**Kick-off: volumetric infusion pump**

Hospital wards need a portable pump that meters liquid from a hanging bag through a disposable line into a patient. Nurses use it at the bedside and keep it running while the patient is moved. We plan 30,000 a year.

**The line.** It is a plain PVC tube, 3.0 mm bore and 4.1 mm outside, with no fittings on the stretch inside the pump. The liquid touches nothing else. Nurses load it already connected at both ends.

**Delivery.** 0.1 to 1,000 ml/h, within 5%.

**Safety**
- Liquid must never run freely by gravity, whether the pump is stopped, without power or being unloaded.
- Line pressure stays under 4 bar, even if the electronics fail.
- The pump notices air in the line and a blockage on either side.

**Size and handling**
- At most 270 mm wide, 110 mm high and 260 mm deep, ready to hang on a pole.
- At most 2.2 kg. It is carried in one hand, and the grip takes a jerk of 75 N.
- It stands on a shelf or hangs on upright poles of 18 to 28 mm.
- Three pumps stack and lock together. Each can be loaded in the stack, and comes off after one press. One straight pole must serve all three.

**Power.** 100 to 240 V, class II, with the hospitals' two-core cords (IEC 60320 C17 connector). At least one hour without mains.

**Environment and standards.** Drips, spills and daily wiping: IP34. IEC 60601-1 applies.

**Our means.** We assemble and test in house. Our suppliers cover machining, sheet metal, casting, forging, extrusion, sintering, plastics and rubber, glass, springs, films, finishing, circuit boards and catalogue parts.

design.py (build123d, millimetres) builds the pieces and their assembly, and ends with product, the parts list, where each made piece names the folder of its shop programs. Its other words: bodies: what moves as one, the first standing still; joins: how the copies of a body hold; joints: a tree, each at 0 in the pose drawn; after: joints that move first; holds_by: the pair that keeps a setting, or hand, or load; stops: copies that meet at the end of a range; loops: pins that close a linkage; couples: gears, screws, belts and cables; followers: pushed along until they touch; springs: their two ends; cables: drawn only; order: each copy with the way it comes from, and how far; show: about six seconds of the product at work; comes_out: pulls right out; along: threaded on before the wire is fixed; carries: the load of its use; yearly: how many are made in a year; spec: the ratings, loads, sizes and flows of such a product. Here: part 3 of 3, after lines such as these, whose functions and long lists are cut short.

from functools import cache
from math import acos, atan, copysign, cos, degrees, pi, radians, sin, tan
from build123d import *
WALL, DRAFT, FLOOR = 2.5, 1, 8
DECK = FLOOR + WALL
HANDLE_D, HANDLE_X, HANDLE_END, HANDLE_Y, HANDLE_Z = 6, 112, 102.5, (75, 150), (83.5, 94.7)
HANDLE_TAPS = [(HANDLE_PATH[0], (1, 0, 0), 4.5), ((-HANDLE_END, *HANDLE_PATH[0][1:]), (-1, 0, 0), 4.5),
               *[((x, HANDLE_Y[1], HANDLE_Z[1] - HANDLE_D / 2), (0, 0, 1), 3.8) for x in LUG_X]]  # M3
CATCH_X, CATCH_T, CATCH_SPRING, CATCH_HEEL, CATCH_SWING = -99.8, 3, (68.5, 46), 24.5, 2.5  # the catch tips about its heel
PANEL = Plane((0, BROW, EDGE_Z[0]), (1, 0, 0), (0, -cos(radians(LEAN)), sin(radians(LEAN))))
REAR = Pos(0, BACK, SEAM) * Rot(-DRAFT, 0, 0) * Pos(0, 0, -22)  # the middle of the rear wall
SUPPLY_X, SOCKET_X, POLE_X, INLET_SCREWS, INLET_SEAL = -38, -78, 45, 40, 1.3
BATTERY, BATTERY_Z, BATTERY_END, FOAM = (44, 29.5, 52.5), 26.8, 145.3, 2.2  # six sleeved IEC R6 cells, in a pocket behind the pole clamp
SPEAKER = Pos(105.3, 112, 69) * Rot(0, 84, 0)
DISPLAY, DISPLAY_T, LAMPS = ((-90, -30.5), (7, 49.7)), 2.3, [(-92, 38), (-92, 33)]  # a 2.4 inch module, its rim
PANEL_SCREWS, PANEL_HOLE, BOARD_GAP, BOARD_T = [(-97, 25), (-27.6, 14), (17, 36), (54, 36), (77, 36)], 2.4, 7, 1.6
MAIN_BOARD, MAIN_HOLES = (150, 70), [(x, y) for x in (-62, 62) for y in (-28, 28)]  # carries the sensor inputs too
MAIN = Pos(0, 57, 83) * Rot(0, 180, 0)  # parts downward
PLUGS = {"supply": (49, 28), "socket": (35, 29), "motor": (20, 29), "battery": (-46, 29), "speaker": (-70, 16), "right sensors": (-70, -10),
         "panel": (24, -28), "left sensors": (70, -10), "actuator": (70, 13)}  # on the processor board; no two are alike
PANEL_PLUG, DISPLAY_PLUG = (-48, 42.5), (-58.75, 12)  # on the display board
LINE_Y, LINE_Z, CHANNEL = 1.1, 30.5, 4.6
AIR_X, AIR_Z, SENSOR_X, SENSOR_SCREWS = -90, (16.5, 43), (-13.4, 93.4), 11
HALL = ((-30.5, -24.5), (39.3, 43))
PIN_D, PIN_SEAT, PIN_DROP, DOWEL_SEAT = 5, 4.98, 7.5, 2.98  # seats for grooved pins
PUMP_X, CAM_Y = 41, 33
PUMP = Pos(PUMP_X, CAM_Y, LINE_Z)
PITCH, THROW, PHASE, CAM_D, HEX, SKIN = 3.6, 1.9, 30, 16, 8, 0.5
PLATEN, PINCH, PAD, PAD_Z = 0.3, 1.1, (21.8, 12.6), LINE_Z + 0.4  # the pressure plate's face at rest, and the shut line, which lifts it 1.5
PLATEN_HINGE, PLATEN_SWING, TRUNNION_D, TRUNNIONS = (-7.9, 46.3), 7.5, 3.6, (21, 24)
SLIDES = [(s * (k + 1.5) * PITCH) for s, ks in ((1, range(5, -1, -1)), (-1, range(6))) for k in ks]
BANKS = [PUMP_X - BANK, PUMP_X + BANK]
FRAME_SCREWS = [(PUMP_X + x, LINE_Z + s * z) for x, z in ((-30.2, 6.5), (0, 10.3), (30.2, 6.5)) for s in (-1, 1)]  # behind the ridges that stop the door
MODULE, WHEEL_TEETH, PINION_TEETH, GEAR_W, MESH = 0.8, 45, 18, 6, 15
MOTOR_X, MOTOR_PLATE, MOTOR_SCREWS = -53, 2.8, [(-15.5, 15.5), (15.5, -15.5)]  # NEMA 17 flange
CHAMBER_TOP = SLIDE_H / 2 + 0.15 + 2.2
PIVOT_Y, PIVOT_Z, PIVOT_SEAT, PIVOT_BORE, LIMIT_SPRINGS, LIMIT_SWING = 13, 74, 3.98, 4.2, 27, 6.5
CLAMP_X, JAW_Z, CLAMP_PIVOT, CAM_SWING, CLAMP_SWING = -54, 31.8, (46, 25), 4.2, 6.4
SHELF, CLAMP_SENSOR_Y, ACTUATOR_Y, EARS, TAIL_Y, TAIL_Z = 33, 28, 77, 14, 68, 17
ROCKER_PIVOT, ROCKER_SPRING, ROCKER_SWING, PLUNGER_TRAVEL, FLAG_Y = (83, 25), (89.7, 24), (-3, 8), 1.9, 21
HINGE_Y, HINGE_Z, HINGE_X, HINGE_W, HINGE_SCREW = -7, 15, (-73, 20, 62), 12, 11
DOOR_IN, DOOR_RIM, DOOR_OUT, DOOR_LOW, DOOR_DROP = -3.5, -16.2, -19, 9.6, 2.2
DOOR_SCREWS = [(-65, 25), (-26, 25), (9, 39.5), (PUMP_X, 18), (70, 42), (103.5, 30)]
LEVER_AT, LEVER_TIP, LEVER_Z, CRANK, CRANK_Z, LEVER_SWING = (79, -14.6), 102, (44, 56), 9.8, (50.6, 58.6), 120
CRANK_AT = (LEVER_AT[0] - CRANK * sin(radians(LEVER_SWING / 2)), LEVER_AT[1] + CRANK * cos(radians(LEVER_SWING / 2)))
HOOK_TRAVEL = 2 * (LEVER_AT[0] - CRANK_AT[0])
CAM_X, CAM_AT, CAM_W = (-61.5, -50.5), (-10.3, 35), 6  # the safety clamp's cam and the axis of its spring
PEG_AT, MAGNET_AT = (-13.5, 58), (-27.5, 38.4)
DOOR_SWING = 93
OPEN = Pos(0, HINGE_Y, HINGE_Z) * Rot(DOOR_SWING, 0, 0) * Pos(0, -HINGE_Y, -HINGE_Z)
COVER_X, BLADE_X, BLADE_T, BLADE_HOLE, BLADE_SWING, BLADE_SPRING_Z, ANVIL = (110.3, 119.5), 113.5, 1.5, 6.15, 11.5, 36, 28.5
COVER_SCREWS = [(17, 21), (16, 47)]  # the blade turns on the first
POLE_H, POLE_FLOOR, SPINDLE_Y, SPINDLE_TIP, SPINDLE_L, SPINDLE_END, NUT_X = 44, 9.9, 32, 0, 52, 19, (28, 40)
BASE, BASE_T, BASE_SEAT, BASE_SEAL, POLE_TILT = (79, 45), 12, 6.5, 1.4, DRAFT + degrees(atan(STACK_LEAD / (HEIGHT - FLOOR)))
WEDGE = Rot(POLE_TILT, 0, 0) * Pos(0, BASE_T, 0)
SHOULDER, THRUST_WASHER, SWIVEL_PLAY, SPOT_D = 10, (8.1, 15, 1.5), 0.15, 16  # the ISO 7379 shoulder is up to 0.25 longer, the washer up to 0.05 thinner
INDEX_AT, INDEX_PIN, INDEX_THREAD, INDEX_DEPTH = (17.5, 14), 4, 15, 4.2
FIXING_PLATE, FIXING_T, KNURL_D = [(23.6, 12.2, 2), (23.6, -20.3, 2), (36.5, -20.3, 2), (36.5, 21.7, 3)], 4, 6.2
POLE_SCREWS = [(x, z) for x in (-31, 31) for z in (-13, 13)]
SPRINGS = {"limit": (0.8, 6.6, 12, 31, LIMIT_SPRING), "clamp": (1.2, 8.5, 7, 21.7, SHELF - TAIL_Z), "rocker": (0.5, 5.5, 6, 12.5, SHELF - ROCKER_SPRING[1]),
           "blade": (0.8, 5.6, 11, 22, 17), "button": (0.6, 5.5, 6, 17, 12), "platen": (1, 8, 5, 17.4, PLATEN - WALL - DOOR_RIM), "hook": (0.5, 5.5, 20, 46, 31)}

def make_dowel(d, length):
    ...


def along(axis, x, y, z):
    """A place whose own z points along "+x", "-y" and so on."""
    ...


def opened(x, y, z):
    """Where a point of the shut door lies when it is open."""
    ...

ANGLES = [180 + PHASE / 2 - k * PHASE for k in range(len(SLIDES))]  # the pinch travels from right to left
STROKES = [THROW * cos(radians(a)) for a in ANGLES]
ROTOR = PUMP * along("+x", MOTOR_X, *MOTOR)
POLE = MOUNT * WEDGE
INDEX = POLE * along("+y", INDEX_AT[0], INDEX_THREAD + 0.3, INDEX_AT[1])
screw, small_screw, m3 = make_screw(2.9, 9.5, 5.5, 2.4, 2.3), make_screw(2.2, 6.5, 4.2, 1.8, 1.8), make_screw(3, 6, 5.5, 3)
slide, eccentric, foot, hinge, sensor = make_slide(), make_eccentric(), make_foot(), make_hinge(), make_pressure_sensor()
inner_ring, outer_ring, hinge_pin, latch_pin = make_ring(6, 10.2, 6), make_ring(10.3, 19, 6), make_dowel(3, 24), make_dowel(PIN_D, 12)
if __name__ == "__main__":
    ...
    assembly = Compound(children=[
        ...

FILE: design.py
        OPEN * along("-y", MAGNET_AT[0], DOOR_IN - WALL + 1.2, MAGNET_AT[1]) * make_dowel(4, 2),  # Door magnet-1
        *[OPEN * along("+y", x, DOOR_IN - WALL - 0.2, z) * screw for x, z in DOOR_SCREWS],  # Door screw
        *[Pos(x, HINGE_Y, HINGE_Z) * hinge for x in HINGE_X],  # Hinge
        *[along("+x", x - 12, HINGE_Y, HINGE_Z) * hinge_pin for x in HINGE_X],  # Hinge pin
        *[along("-z", x, HINGE_SCREW, DECK - 0.05) * screw for x in HINGE_X],  # Hinge screw
    ])

WHITE, CREAM, GREEN, STEEL = "#d8d6d0 plastic", "#cfcabd plastic", "#008a70 plastic", "stainless steel"


def made(name, material, finish, **more):
    return {name: {"folder": name.lower().replace(" ", "_"), "material": material, "finish": finish, **more}}


def bought(what, *names, **more):
    return {name: {"bought": what, **more} for name in names}

def grooved(d, length, *names):
    return bought(f"half-length grooved pin ISO 8745 {d} x {length}", *names, material="stainless steel 303", finish=STEEL, grams=round(0.0062 * d * d * length, 1))


def copies(name, count):
    return [f"{name}-{k + 1}" for k in range(count)]


def put(names, way, travel):
    return {"put": names.split(", ") if isinstance(names, str) else names, "from": list(way), "travel": travel}


def thread(male, d, pitch, start, end):
    return {"male": male, "d": d, "pitch": pitch, "from": list(start), "to": list(end)}


def point(place, x=0, y=0, z=0):
    return list((place * Pos(x, y, z)).position)


def lead(plug, pins, start, way, apart, *by):
    """The lead from a part to its plug on the processor board; pins: where its cores end, from the middle of the plug's row."""
    x, y = PLUGS[plug]
    ends = [point(MAIN, *((x, y + pin) if abs(x) > MAIN_HOLES[-1][0] else (x + pin, y)), BOARD_T + 5) for pin in pins]
    return [{"d": 1.4, "finish": f"{colour} plastic", "through": [*[["frame", list(Vector(at) + Vector(apart) * s), heading] for at, heading in ((start, way), *by)], ["frame", end, UP]]}
            for s, colour, end in zip((1, -1), ("red", "black"), ends)]


UP, DOWN, LEFT, RIGHT, FORE, AFT = [0, 0, 1], [0, 0, -1], [-1, 0, 0], [1, 0, 0], [0, -1, 0], [0, 1, 0]
OUTSIDE, INSIDE, FACE, BEHIND = list(Plane(REAR).y_dir), list(-Plane(REAR).y_dir), list(PANEL.z_dir), list(-PANEL.z_dir)
POLEWARD = list(Plane(POLE).y_dir)
LINING, SKINWARD, HEEL, TOE = [list(v) for v in (Plane(OPEN).y_dir, -Plane(OPEN).y_dir, -Plane(OPEN).z_dir, Plane(OPEN).z_dir)]  # on the open door
COUNT, STEPPER = len(SLIDES), "flat hybrid stepper 42 mm, 3.5 ohm, D shaft 5, 0.14 N m at 1 A"
PLUNGER = "index plunger M8x1, pin 4, travel 4, no rest position"
SPINDLE_TURN = (SPINDLE_TIP + SPINDLE_L - NUT_X[1]) / 1.25 * 360
STACK = [*range(5, -1, -1), *range(6, COUNT)]  # from the middle of the camshaft outward

product = {
    "name": "Volumetric infusion pump",
    "yearly": 30000,
    "pieces": {
        **made("Bottom housing", "PC-ABS V0", WHITE), **made("Upper housing", "PC-ABS V0", WHITE), **made("Housing front", "PBT-GF30", WHITE),
        **made("Key foil", "PET", "#e2e0db plastic", flexible=True), **made("Display board", "FR4", "green circuit board"), **made("Processor board", "FR4", "green circuit board"),
        **made("Handle", "stainless steel 304", "polished stainless steel",
               threads=[thread(False, 3, 0.5, at, Vector(at) + Vector(way) * depth) for at, way, depth in HANDLE_TAPS]),
        **made("Foot", "TPE", "#c4c1bb plastic"), **made("Release button", "PC-ABS V0", "#14735d plastic"), **made("Stack catch", "acetal (POM)", CREAM),
        **made("Pole clamp", "aluminium 6063-T6", "anodised aluminium", threads=[thread(False, 8, 1.25, (NUT_X[0], SPINDLE_Y, 0), (NUT_X[1], SPINDLE_Y, 0)),
                                                                                 thread(False, 8, 1, (INDEX_AT[0], 0, INDEX_AT[1]), (INDEX_AT[0], POLE_FLOOR, INDEX_AT[1]))]),
        **made("Pole base", "aluminium A380", "#d8d6d0 paint", threads=[thread(False, 6, 1, point(WEDGE), point(WEDGE, 0, -BASE_T))]),
        **made("Base seal", "foam", "dark grey rubber"), **made("Foam pad", "foam", "dark grey rubber"), **made("Display window", "PC", "clear"),
        **made("Inlet gasket", "silicone", "dark grey rubber"), **made("Sensor seal", "silicone", "#bdb9b0 rubber"),
        **made("Rocker", "acetal (POM)", "black plastic"), **made("Clamp cam", "acetal (POM)", "dark grey plastic", set=True),
        **made("Fixing plate", "stainless steel 304", STEEL, threads=[thread(False, 4, 0.7, (*at, 0), (*at, FIXING_T)) for at in POLE_SCREWS]),
        **made("Knob", "PA6-GF30", "#8d9096 plastic"), **made("Spindle", "stainless steel 304", STEEL, threads=[thread(True, 8, 1.25, (0, 0, 0), (0, 0, SPINDLE_L))]),
        **made("Membrane frame", "PC-ABS V0", WHITE), **made("Membrane", "silicone", "#2a2826 rubber", flexible=True),
        **made("Pump frame", "PA6-GF30", "dark grey plastic"), **made("Pump cover", "PA6-GF30", "dark grey plastic"), **made("Pressure lever", "PA6-GF30", "#c9b52a plastic"),
        **made("Camshaft", "stainless steel 303", STEEL), **made("Eccentric", "PA6", CREAM), **made("Cam spacer", "PA6", CREAM), **made("Slide", "acetal (POM)", "#b8652c plastic"),
        **made("Wheel", "acetal (POM)", "white plastic"), **made("Pinion", "PA6", CREAM), **made("Encoder disc", "acetal (POM)", "black plastic"),
        **made("Clamp body", "PA6-GF30", CREAM), **made("Clamp lever", "PA6-GF30", GREEN), **made("Clamp cover", "PC-ABS V0", WHITE), **made("Clamp blade", "stainless steel 304", STEEL),
        **made("Door liner", "PBT-GF30", WHITE), **made("Door cover", "PC-ABS V0", WHITE), **made("Hook plate", "stainless steel 304", "polished stainless steel"),
        **made("Pressure plate", "PBT-GF30", WHITE), **made("Door lever", "PA6-GF30", GREEN), **made("Hinge", "stainless steel 304", STEEL),
        **{k: v for name in SPRINGS for k, v in made(f"{name.title()} spring", "stainless spring steel 301", STEEL).items()},
        **bought("TAPPING 2.9x9.5", "Board screw", "Case screw", "Supply screw", "Actuator screw", "Cover screw", "Door screw", "Hinge screw"),
        **bought("TAPPING 2.2x6.5", "Display screw", "Sensor screw", "Frame screw"), **bought("TAPPING 2.2x9.5", "Button screw"), **bought("TAPPING 3.5x16", "Pump screw"),
        **bought("ISO4762 M3x6 A2", "Handle screw", "Lug screw", material="stainless steel 304", finish=STEEL),
        **bought("ISO4762 M3x6", "Motor screw"), **bought("ISO7045 M4x16", "Pole screw"),  # with a locking patch
        **bought("ISO4035 M8x1", "Socket nut", "Index nut"), **bought("ISO2338 3x24", "Hinge pin", material="stainless steel 303", finish=STEEL),
        **bought("keyed panel socket, 4 poles, IP67, 30 V 3 A", "Accessory socket", material="brass", finish="nickel", grams=5, threads=[thread(True, 8, 1, (0, 0, 0), (0, 0, -8))]),
        **bought("shoulder screw 8 x 10, M6, ISO 7379, A2, with DIN 267-27 adhesive thread lock", "Swivel screw", material="stainless steel 304", finish=STEEL, grams=11,
                 threads=[thread(True, 6, 1, (0, 0, -SHOULDER), (0, 0, -SHOULDER - 11))]),
        **bought("plain-bearing thrust washer 8 x 15 x 1.5", "Thrust washer", material="acetal (POM)", finish="dark grey plastic", grams=0.3),
        **bought(PLUNGER, "Index plunger", material="zinc steel", finish="zinc steel", grams=6, threads=[thread(True, 8, 1, (0, 0, -1), (0, 0, -INDEX_THREAD))]),
        **bought(PLUNGER, "Index pin", material="steel pin, blackened, with a pa6 knob", finish="black", grams=6),
        **bought("closed-cell silicone foam cord 1.5 mm, cut to length", "Seam gasket", material="silicone foam", finish="#bdb9b0 rubber", grams=0.3),
        **grooved(PIN_D, 12, "Latch pin"), **grooved(PIN_D, 14, "Sprung pin"), **grooved(4, 45, "Pressure pivot"),
        **grooved(3, 10, "Clamp pivot", "Door peg", "Crank pin"), **grooved(3, 18, "Lever pivot"),
        **bought("MAGNET 4x2", "Door magnet"), **bought("BEARING 626", "Inner ring", "Outer ring"),
        **bought(STEPPER, "Motor", material="laminated steel", finish="black paint", grams=126,
                 threads=[thread(False, 3, 0.5, (u, v, 0), (u, v, -4.5)) for u, v in MOTOR_SCREWS]),
        **bought(STEPPER, "Motor shaft", material="stainless steel 303", finish="ground steel", grams=4),
        **bought("captive linear stepper 20 mm, 5 V 0.17 A, 35 N", "Clamp actuator", material="steel", finish="zinc steel", grams=33),
        **bought("captive linear stepper 20 mm, 5 V 0.17 A, 35 N", "Plunger", material="stainless steel 303", finish=STEEL, grams=1),
        **bought("TFT display module 2.4 inch, 320 x 240, SPI, 3.3 V", "Display", material="glass", finish="#17403f plastic", grams=12),
        **bought("enclosed power supply 100-240 V to 12 V 15 W, class II, fused, with IEC C18 inlet", "Power supply", material="PC V0", finish="black plastic", grams=130),
        **bought("NiMH battery pack 7.2 V 2 Ah with thermistor and thermal fuse", "Battery", material="steel", finish="blue plastic", grams=170),
        **bought("miniature film-cone speaker 20 mm, 32 ohm, 0.25 W", "Speaker", material="zinc steel", finish="black", grams=2.5),
        **bought("ultrasonic air-in-line sensor for 4.1 mm line, 3.3 V, analogue output", "Air sensor", material="ABS", finish=WHITE, grams=5),
        **bought("occlusion force sensor with amplifier, 3.3 V", "Pressure sensor", material="PC", finish="#bdb9b0 plastic", grams=3),
        **bought("Hall switch in housing, 3.3 V", "Door sensor", material="PC", finish=CREAM, grams=0.5),
        **bought("slotted optical switch 3.3 V", "Light barrier", "Clamp sensor", material="PC", finish="black plastic", grams=1),
    },
    "bodies": {
        "frame": ["Bottom housing-1"],
        "door": ["Door liner-1", "Door cover-1", "Lever pivot-1", "Door peg-1", "Door magnet-1", *copies("Door screw", len(DOOR_SCREWS)), *copies("Hinge pin", 3),
                 *copies("Platen spring", 2), "Hook spring-1"],
        "door lever": ["Door lever-1", "Crank pin-1"], "hooks": ["Hook plate-1", "Clamp cam-1"], "platen": ["Pressure plate-1"],
        "rotor": ["Motor shaft-1", "Pinion-1"], "camshaft": ["Camshaft-1", "Wheel-1", "Encoder disc-1", "Cam spacer-1", *copies("Eccentric", COUNT), *copies("Inner ring", 2)],
        **{f"slide {k + 1}": [f"Slide-{k + 1}"] for k in range(COUNT)},
        "pressure lever": ["Pressure lever-1", "Sprung pin-1"], "clamp lever": ["Clamp lever-1"], "rocker": ["Rocker-1"], "plunger": ["Plunger-1"], "blade": ["Clamp blade-1"],
        "button": ["Release button-1", "Stack catch-1", *copies("Button screw", 2)], "spindle": ["Spindle-1", "Knob-1"],
        "pole clamp": ["Pole clamp-1", "Thrust washer-1", "Index plunger-1", "Index nut-1"], "index pin": ["Index pin-1"],
    },
    "joins": [
        ["Key foil-1", "Upper housing-1", "glue"], ["Display-1", "Upper housing-1", "glue"], ["Speaker-1", "Upper housing-1", "glue"], ["Door sensor-1", "Housing front-1", "glue"],
        ["Door magnet-1", "Door liner-1", "glue"], ["Air sensor-1", "Housing front-1", "snap"], ["Seam gasket-1", "Upper housing-1", "press"],
        ["Display window-1", "Upper housing-1", "glue"], ["Foam pad-1", "Display-1", "glue"], ["Foam pad-2", "Bottom housing-1", "glue"], ["Clamp cam-1", "Hook plate-1", "stake"],
        *[[name, "Bottom housing-1", "snap"] for name in copies("Foot", 4)], *[[name, "Camshaft-1", "press"] for name in ("Wheel-1", "Encoder disc-1", *copies("Inner ring", 2))],
        ["Pinion-1", "Motor shaft-1", "press"], ["Knob-1", "Spindle-1", "overmould"], ["Latch pin-1", "Housing front-1", "press"],
        ["Sprung pin-1", "Pressure lever-1", "press"], ["Pressure pivot-1", "Pump cover-1", "press"], *[[name, "Clamp body-1", "press"] for name in copies("Clamp pivot", 2)],
        ["Lever pivot-1", "Door cover-1", "press"], ["Crank pin-1", "Door lever-1", "press"], ["Door peg-1", "Door liner-1", "press"],
    ],
    "joints": [
        {"name": "door", "type": "hinge", "on": "frame", "moves": "door", "at": [0, HINGE_Y, HINGE_Z], "axis": LEFT, "range": [0, DOOR_SWING], "after": {"lever": LEVER_SWING},
         "holds_by": "hand"},
        {"name": "lever", "type": "hinge", "on": "door", "moves": "door lever", "at": opened(*LEVER_AT, LEVER_Z[0]), "axis": HEEL, "range": [0, LEVER_SWING], "after": {"door": DOOR_SWING}},
        {"name": "hooks", "type": "slide", "on": "door", "moves": "hooks", "at": opened(*CRANK_AT, 60), "axis": RIGHT, "range": [0, HOOK_TRAVEL]},
        {"name": "platen", "type": "hinge", "on": "door", "moves": "platen", "at": opened(PUMP_X, *PLATEN_HINGE), "axis": LEFT, "range": [0, PLATEN_SWING]},
        {"name": "motor", "type": "hinge", "on": "frame", "moves": "rotor", "at": point(ROTOR), "axis": LEFT},
        {"name": "camshaft", "type": "hinge", "on": "frame", "moves": "camshaft", "at": point(PUMP), "axis": RIGHT},
        *[{"name": f"slide {k + 1}", "type": "slide", "on": "frame", "moves": f"slide {k + 1}", "at": point(PUMP, x, y), "axis": AFT, "range": [-THROW - y, THROW - y]}
          for k, (x, y) in enumerate(zip(SLIDES, STROKES))],
        {"name": "pressure limit", "type": "hinge", "on": "frame", "moves": "pressure lever", "at": [PUMP_X, PIVOT_Y, PIVOT_Z], "axis": LEFT, "range": [0, LIMIT_SWING]},
        {"name": "clamp", "type": "hinge", "on": "frame", "moves": "clamp lever", "at": [CLAMP_X, *CLAMP_PIVOT], "axis": RIGHT, "range": [0, CLAMP_SWING]},
        {"name": "rocker", "type": "hinge", "on": "frame", "moves": "rocker", "at": [CLAMP_X, *ROCKER_PIVOT], "axis": LEFT, "range": list(ROCKER_SWING)},
        {"name": "plunger", "type": "slide", "on": "frame", "moves": "plunger", "at": [CLAMP_X, ACTUATOR_Y, SHELF], "axis": DOWN, "range": [0, PLUNGER_TRAVEL],
         "holds_by": ["Clamp actuator-1", "Plunger-1"]},
        {"name": "second clamp", "type": "hinge", "on": "frame", "moves": "blade", "at": [BLADE_X, *COVER_SCREWS[0]], "axis": LEFT, "range": [0, BLADE_SWING]},
        {"name": "release", "type": "hinge", "on": "frame", "moves": "button", "at": [CATCH_X + CATCH_T, CATCH_SPRING[0], CATCH_HEEL], "axis": AFT, "range": [0, CATCH_SWING]},
        {"name": "swivel", "type": "hinge", "on": "frame", "moves": "pole clamp", "at": point(POLE), "axis": POLEWARD, "after": {"index": 4},
         "holds_by": ["Index pin-1", "Pole base-1"]},
        {"name": "index", "type": "slide", "on": "pole clamp", "moves": "index pin", "at": point(INDEX), "axis": POLEWARD, "range": [0, 4]},
        {"name": "spindle", "type": "screw", "on": "pole clamp", "moves": "spindle", "at": point(POLE, 0, SPINDLE_Y), "axis": LEFT, "pitch": 1.25, "range": [-11664, SPINDLE_TURN], "comes_out": True},
    ],
    "stops": [
        {"joint": "door", "at": 0, "between": ["Door liner-1", "Bottom housing-1"]}, {"joint": "door", "at": DOOR_SWING, "between": ["Door liner-1", "Membrane frame-1"]},
        {"joint": "lever", "at": 0, "between": ["Door lever-1", "Door liner-1"]}, {"joint": "lever", "at": LEVER_SWING, "between": ["Door lever-1", "Door cover-1"]},
        {"joint": "pressure limit", "at": 0, "between": ["Pressure lever-1", "Housing front-1"]}, {"joint": "pressure limit", "at": LIMIT_SWING, "between": ["Pressure lever-1", "Pump cover-1"]},
        *[{"joint": "clamp", "at": at, "between": ["Clamp lever-1", "Clamp body-1"]} for at in (0, CLAMP_SWING)],
        {"joint": "platen", "at": 0, "between": ["Pressure plate-1", "Door liner-1"]}, {"joint": "platen", "at": PLATEN_SWING, "between": ["Pressure plate-1", "Door cover-1"]},
        *[{"joint": "second clamp", "at": at, "between": ["Clamp blade-1", "Clamp cover-1"]} for at in (0, BLADE_SWING)],
        {"joint": "release", "at": 0, "between": ["Stack catch-1", "Bottom housing-1"]}, {"joint": "release", "at": CATCH_SWING, "between": ["Stack catch-1", "Upper housing-1"]},
        *[{"joint": "rocker", "at": at, "between": ["Rocker-1", "Clamp body-1"]} for at in ROCKER_SWING],
        {"joint": "spindle", "at": SPINDLE_TURN, "between": ["Knob-1", "Pole clamp-1"]},
    ],
    "loops": [
        {"between": ["hooks", "door lever"], "type": "slot", "at": opened(*CRANK_AT, 60), "axis": HEEL, "along": LINING},
        *[{"between": [f"slide {k + 1}", "camshaft"], "type": "slot", "at": point(PUMP, x, y, THROW * sin(radians(a))), "axis": RIGHT, "along": UP}
          for k, (x, y, a) in enumerate(zip(SLIDES, STROKES, ANGLES))],
    ],
    "couples": [{"follows": "camshaft", "drive": "motor", "ratio": PINION_TEETH / WHEEL_TEETH, "between": ["Wheel-1", "Pinion-1"]}],
    "followers": [{"joint": "clamp", "between": ["Clamp lever-1", "Clamp cam-1"], "toward": -1}, {"joint": "second clamp", "between": ["Clamp blade-1", "Door liner-1"], "toward": -1},
                  {"joint": "pressure limit", "between": ["Sprung pin-1", "Hook plate-1"], "toward": -1}, {"joint": "platen", "between": ["Pressure plate-1", "Membrane-1"], "toward": -1},
                  {"joint": "rocker", "between": ["Rocker-1", "Clamp lever-1", "Plunger-1"], "toward": 1}],
    "springs": [
        *[{"copy": f"Limit spring-{k + 1}", "from": ["frame", [x, PIVOT_Y + LIMIT_SPRINGS, LINE_Z + CHAMBER_TOP]],
           "to": ["pressure lever", [x, PIVOT_Y + LIMIT_SPRINGS, PIVOT_Z - 5]]} for k, x in enumerate(BANKS)],
        *[{"copy": f"Platen spring-{k + 1}", "from": ["door", opened(x, DOOR_RIM, LINE_Z)], "to": ["platen", opened(x, PLATEN - WALL, LINE_Z)]} for k, x in enumerate(BANKS)],
        {"copy": "Clamp spring-1", "from": ["clamp lever", [CLAMP_X, TAIL_Y, TAIL_Z]], "to": ["frame", [CLAMP_X, TAIL_Y, SHELF]]},
        {"copy": "Rocker spring-1", "from": ["rocker", [CLAMP_X, *ROCKER_SPRING]], "to": ["frame", [CLAMP_X, ROCKER_SPRING[0], SHELF]]},
        {"copy": "Hook spring-1", "from": ["hooks", opened(CAM_X[1], *CAM_AT)], "to": ["door", opened(CAM_X[1] + SPRINGS["hook"][4], *CAM_AT)]},
        {"copy": "Blade spring-1", "from": ["blade", [BLADE_X + BLADE_T / 2, 9, BLADE_SPRING_Z]], "to": ["frame", [BLADE_X + BLADE_T / 2, 26, BLADE_SPRING_Z]]},
        {"copy": "Button spring-1", "from": ["button", [CATCH_X + CATCH_T, *CATCH_SPRING]], "to": ["frame", [CATCH_X + CATCH_T + SPRINGS["button"][4], *CATCH_SPRING]]},
    ],

    "cables": [
        *lead("supply", (-2, 2), point(REAR, SUPPLY_X, -44, 23), UP, RIGHT), *lead("socket", (2, 4), point(REAR, SOCKET_X, -13), FORE, RIGHT, ([-78, 100, 62], [0.3, -0.6, 0.7])),
        *lead("battery", (-2, 2), [POLE_X, BATTERY_END - BATTERY[2], BATTERY_Z + 10.5], FORE, RIGHT, ([POLE_X, 84, BATTERY_Z + 11], [0, -0.9, 0.4]), ([POLE_X, 81, 55], UP)),
        *lead("motor", (-3, -1), point(ROTOR, 0, 21.15, -16), UP, RIGHT),
        *lead("speaker", (-1, 1), point(SPEAKER, 0, -7, -2.4), LEFT, AFT), *lead("actuator", (5, 3), [CLAMP_X - 10, ACTUATOR_Y, 48], LEFT, AFT),
        *lead("right sensors", (-6, -4), [SENSOR_X[1] - 3, 11.5, LINE_Z + 5], [-0.5, 0.3, 0.8], RIGHT, ([82, 22, 56], [0, 0.8, 0.6])), *lead("right sensors", (2, 4), point(PUMP, 40, 18, 4), UP, AFT),
        *lead("left sensors", (5, 7), [SENSOR_X[0], 11.5, LINE_Z + 5], [0, 0.5, 0.9], RIGHT, ([-40, 30, 58], [-0.8, 0.4, 0.3])), *lead("left sensors", (5, 7), [CLAMP_X, CLAMP_SENSOR_Y + 1, SHELF + WALL + 6.5], UP, RIGHT),
        *lead("left sensors", (-7, -5), [AIR_X + 5, 10, LINE_Z + 5], [0.6, 0.2, 0.7], RIGHT, ([-76, 18, 56], [0.1, 0.6, 0.8])), *lead("left sensors", (-7, -5), [HALL[0][0] + 4, 5, HALL[1][1]], [0, 0.5, 0.9], RIGHT),
        *lead("panel", (-10, -8), point(PANEL.location, PANEL_PLUG[0] - 9, PANEL_PLUG[1] + 1, -BOARD_GAP - BOARD_T - 5), BEHIND, LEFT, ([-36, 16, 70], [0.4, 0.7, -0.5])),
        *[{"d": 0.5, "finish": "#b8652c plastic", "through": [["frame", point(PANEL.location, DISPLAY_PLUG[0] + x, v, z), way] for v, z, way in (
            (DISPLAY[1][0], -WALL - 1, list(-PANEL.y_dir)), (DISPLAY[1][0] - 2, -BOARD_GAP, BEHIND), (DISPLAY_PLUG[1] - 2, -BOARD_GAP - BOARD_T - 1, list(PANEL.y_dir)))]}
          for x in (-1, 1)],
    ],
    "order": [
        {"put": ["Bottom housing-1"]}, put(copies("Foot", 2), LEFT, 10), put("Foot-3, Foot-4", RIGHT, 10),
        put("Fixing plate-1", UP, 50), put("Foam pad-2", AFT, 60), put("Battery-1", AFT, 60), put("Base seal-1", OUTSIDE, 10), put("Pole base-1", OUTSIDE, 10), put(copies("Pole screw", 4), OUTSIDE, 25),
        put("Pole clamp-1", POLEWARD, 20), put("Thrust washer-1", POLEWARD, 50), put("Swivel screw-1", POLEWARD, 50),
        {"group": "index", "steps": [{"put": ["Index plunger-1", "Index pin-1"]}, put("Index nut-1", [-v for v in POLEWARD], 20)]},
        put("@index", POLEWARD, 50), {"group": "spindle", "steps": [{"put": ["Spindle-1"]}, put("Knob-1", RIGHT, 25)]}, put("@spindle", RIGHT, 45),  # the knob comes moulded over the spindle
        {"group": "supply", "steps": [{"put": ["Power supply-1"]}, put("Inlet gasket-1", OUTSIDE, 10)]}, {"put": ["@supply"], "path": [[0, -3, 0.1], [0, 0, 70]]},
        put(copies("Supply screw", 2), OUTSIDE, 15), put("Accessory socket-1", OUTSIDE, 20), put("Socket nut-1", INSIDE, 15),
        {"group": "button", "steps": [{"put": ["Release button-1"]}, put("Stack catch-1", RIGHT, 10), put(copies("Button screw", 2), RIGHT, 12), put("Button spring-1", RIGHT, 15)]}, put("@button", UP, 50),
        {"group": "pump", "steps": [
            {"put": ["Pump frame-1"]},
            {"group": "camshaft", "steps": [
                {"put": ["Camshaft-1"]}, put("Cam spacer-1", RIGHT, 50), *[put(f"{name}-{k + 1}", RIGHT if k < 6 else LEFT, 50) for k in STACK for name in ("Eccentric", "Slide")],
                put("Inner ring-1, Outer ring-1", LEFT, 25), put("Inner ring-2, Outer ring-2", RIGHT, 25), put("Wheel-1", LEFT, 15), put("Encoder disc-1", RIGHT, 15)]},
            put("@camshaft", UP, 50), {"group": "motor", "steps": [{"put": ["Motor-1", "Motor shaft-1"]}, put("Pinion-1", RIGHT, 25)]}, put("@motor", LEFT, 30),
            put(copies("Motor screw", 2), RIGHT, 12), put("Pump cover-1", UP, 40)]},
        put("@pump", UP, 70), put("Light barrier-1", UP, 50), put(copies("Pump screw", 4), UP, 50),
        {"group": "safety clamp", "steps": [
            {"put": ["Clamp body-1"]}, put("Rocker spring-1, Clamp spring-1", DOWN, 20), put("Rocker-1", DOWN, 30), put("Clamp pivot-2", LEFT, 15),
            {"put": ["Clamp lever-1"], "path": [[0, -0.5, -5], [0, -1, -25]]}, put("Clamp pivot-1", LEFT, 15)]},
        put("@safety clamp", UP, 70), put("Clamp sensor-1", UP, 50), put("Clamp actuator-1, Plunger-1", UP, 50), put(copies("Actuator screw", 4), UP, 40),
        {"group": "front", "steps": [
            {"put": ["Housing front-1"]}, put("Latch pin-1", UP, 20), put(copies("Sensor seal", 2), AFT, 15), put(copies("Pressure sensor", 2), AFT, 15), put(copies("Sensor screw", 4), AFT, 15), put("Door sensor-1", AFT, 15),
            put("Air sensor-1", FORE, 30), put("Membrane-1", FORE, 25), put("Membrane frame-1", FORE, 25), put(copies("Frame screw", len(FRAME_SCREWS)), AFT, 15)]},
        put("@front", FORE, 40), put(copies("Limit spring", 2), UP, 30),
        {"group": "pressure lever", "steps": [{"put": ["Pressure lever-1"]}, put("Sprung pin-1", UP, 20)]}, put("@pressure lever", UP, 30), put("Pressure pivot-1", LEFT, 50),
        put("Clamp blade-1", RIGHT, 15), put("Blade spring-1", AFT, 10), put("Clamp cover-1", RIGHT, 15), put(copies("Cover screw", 2), RIGHT, 15),
        {"group": "door", "steps": [
            {"put": ["Door cover-1"]}, {"group": "hooks", "steps": [{"put": ["Hook plate-1"]}, put("Clamp cam-1", HEEL, 10), put("Hook spring-1", RIGHT, 40)]},
            put("@hooks", LINING, 25), {"group": "lever", "steps": [{"put": ["Door lever-1"]}, put("Crank pin-1", TOE, 12)]},
            put("@lever", LINING, 20), put("Lever pivot-1", HEEL, 19), put(copies("Platen spring", 2), LINING, 20), put("Pressure plate-1", LINING, 20),
            {"group": "liner", "steps": [
                {"put": ["Door liner-1"]}, put("Door magnet-1", SKINWARD, 20), put("Door peg-1", RIGHT, 15),
                *[step for k in range(len(HINGE_X)) for step in ({"group": f"hinge {k + 1}", "steps": [{"put": [f"Hinge-{k + 1}"]}, put(f"Hinge pin-{k + 1}", LEFT, 25)]},
                                                                 put(f"@hinge {k + 1}", SKINWARD, 20))]]},
            put("@liner", LINING, 25), put(copies("Door screw", len(DOOR_SCREWS)), LINING, 15)]},
        put("@door", FORE, 40), put(copies("Hinge screw", 3), DOWN, 20),
        {"group": "top", "steps": [
            {"put": ["Upper housing-1"]}, put("Handle-1", UP, 25), put("Handle screw-1", RIGHT, 10), put("Handle screw-2", LEFT, 10), put(copies("Lug screw", 2), DOWN, 10),
            put("Speaker-1", LEFT, 8), *[{"put": [name], "path": [[8 * v for v in BEHIND], [0, 0, -60]]} for name in ("Display-1", "Foam pad-1", "Display board-1")],
            put(copies("Display screw", 5), BEHIND, 10), put("Display window-1", FACE, 10), put("Key foil-1", FACE, 10),
            put("Processor board-1", DOWN, 45), put(copies("Board screw", 4), DOWN, 15), put("Seam gasket-1", DOWN, 15)]},
        put("@top", UP, 60), put(copies("Case screw", 5), DOWN, 90),
    ],
    "show": [
        {"move": {"motor": 900}, "seconds": 1.5, "steady": True}, {"move": {"door": 55}, "seconds": 0.6}, {"move": {"door": 70, "lever": LEVER_SWING}, "seconds": 0.6},
        {"move": {"door": DOOR_SWING}, "seconds": 0.5}, {"move": {"lever": 0}, "seconds": 0.8}, {"light": True, "move": {"plunger": PLUNGER_TRAVEL, "motor": 2700}, "seconds": 2, "steady": True},
    ],
    "carries": [{"on": ["Upper housing-1"], "newtons": 40}],
    "spec": {
        "volts": 230, "watts": 15, "size": [235, None, 98], "grams": 1900,
        "ip": 34,  # seam, inlet, battery pocket, membrane, pressure sensors and panel are sealed; catch, button, clamp and air sensor are drained instead
        "loads": [{"on": "Handle-1", "newtons": 75, "way": UP, "at": [0, HANDLE_Y[1], HANDLE_Z[1]]}],
        "work": [{"drive": "motor", "by": "motor", "out": "slide 1", "travel": 3.6, "newtons": 50, "rated": 100}],  # one turn of the motor at 0.73 A; the whole stroke is 3.8
    },
}
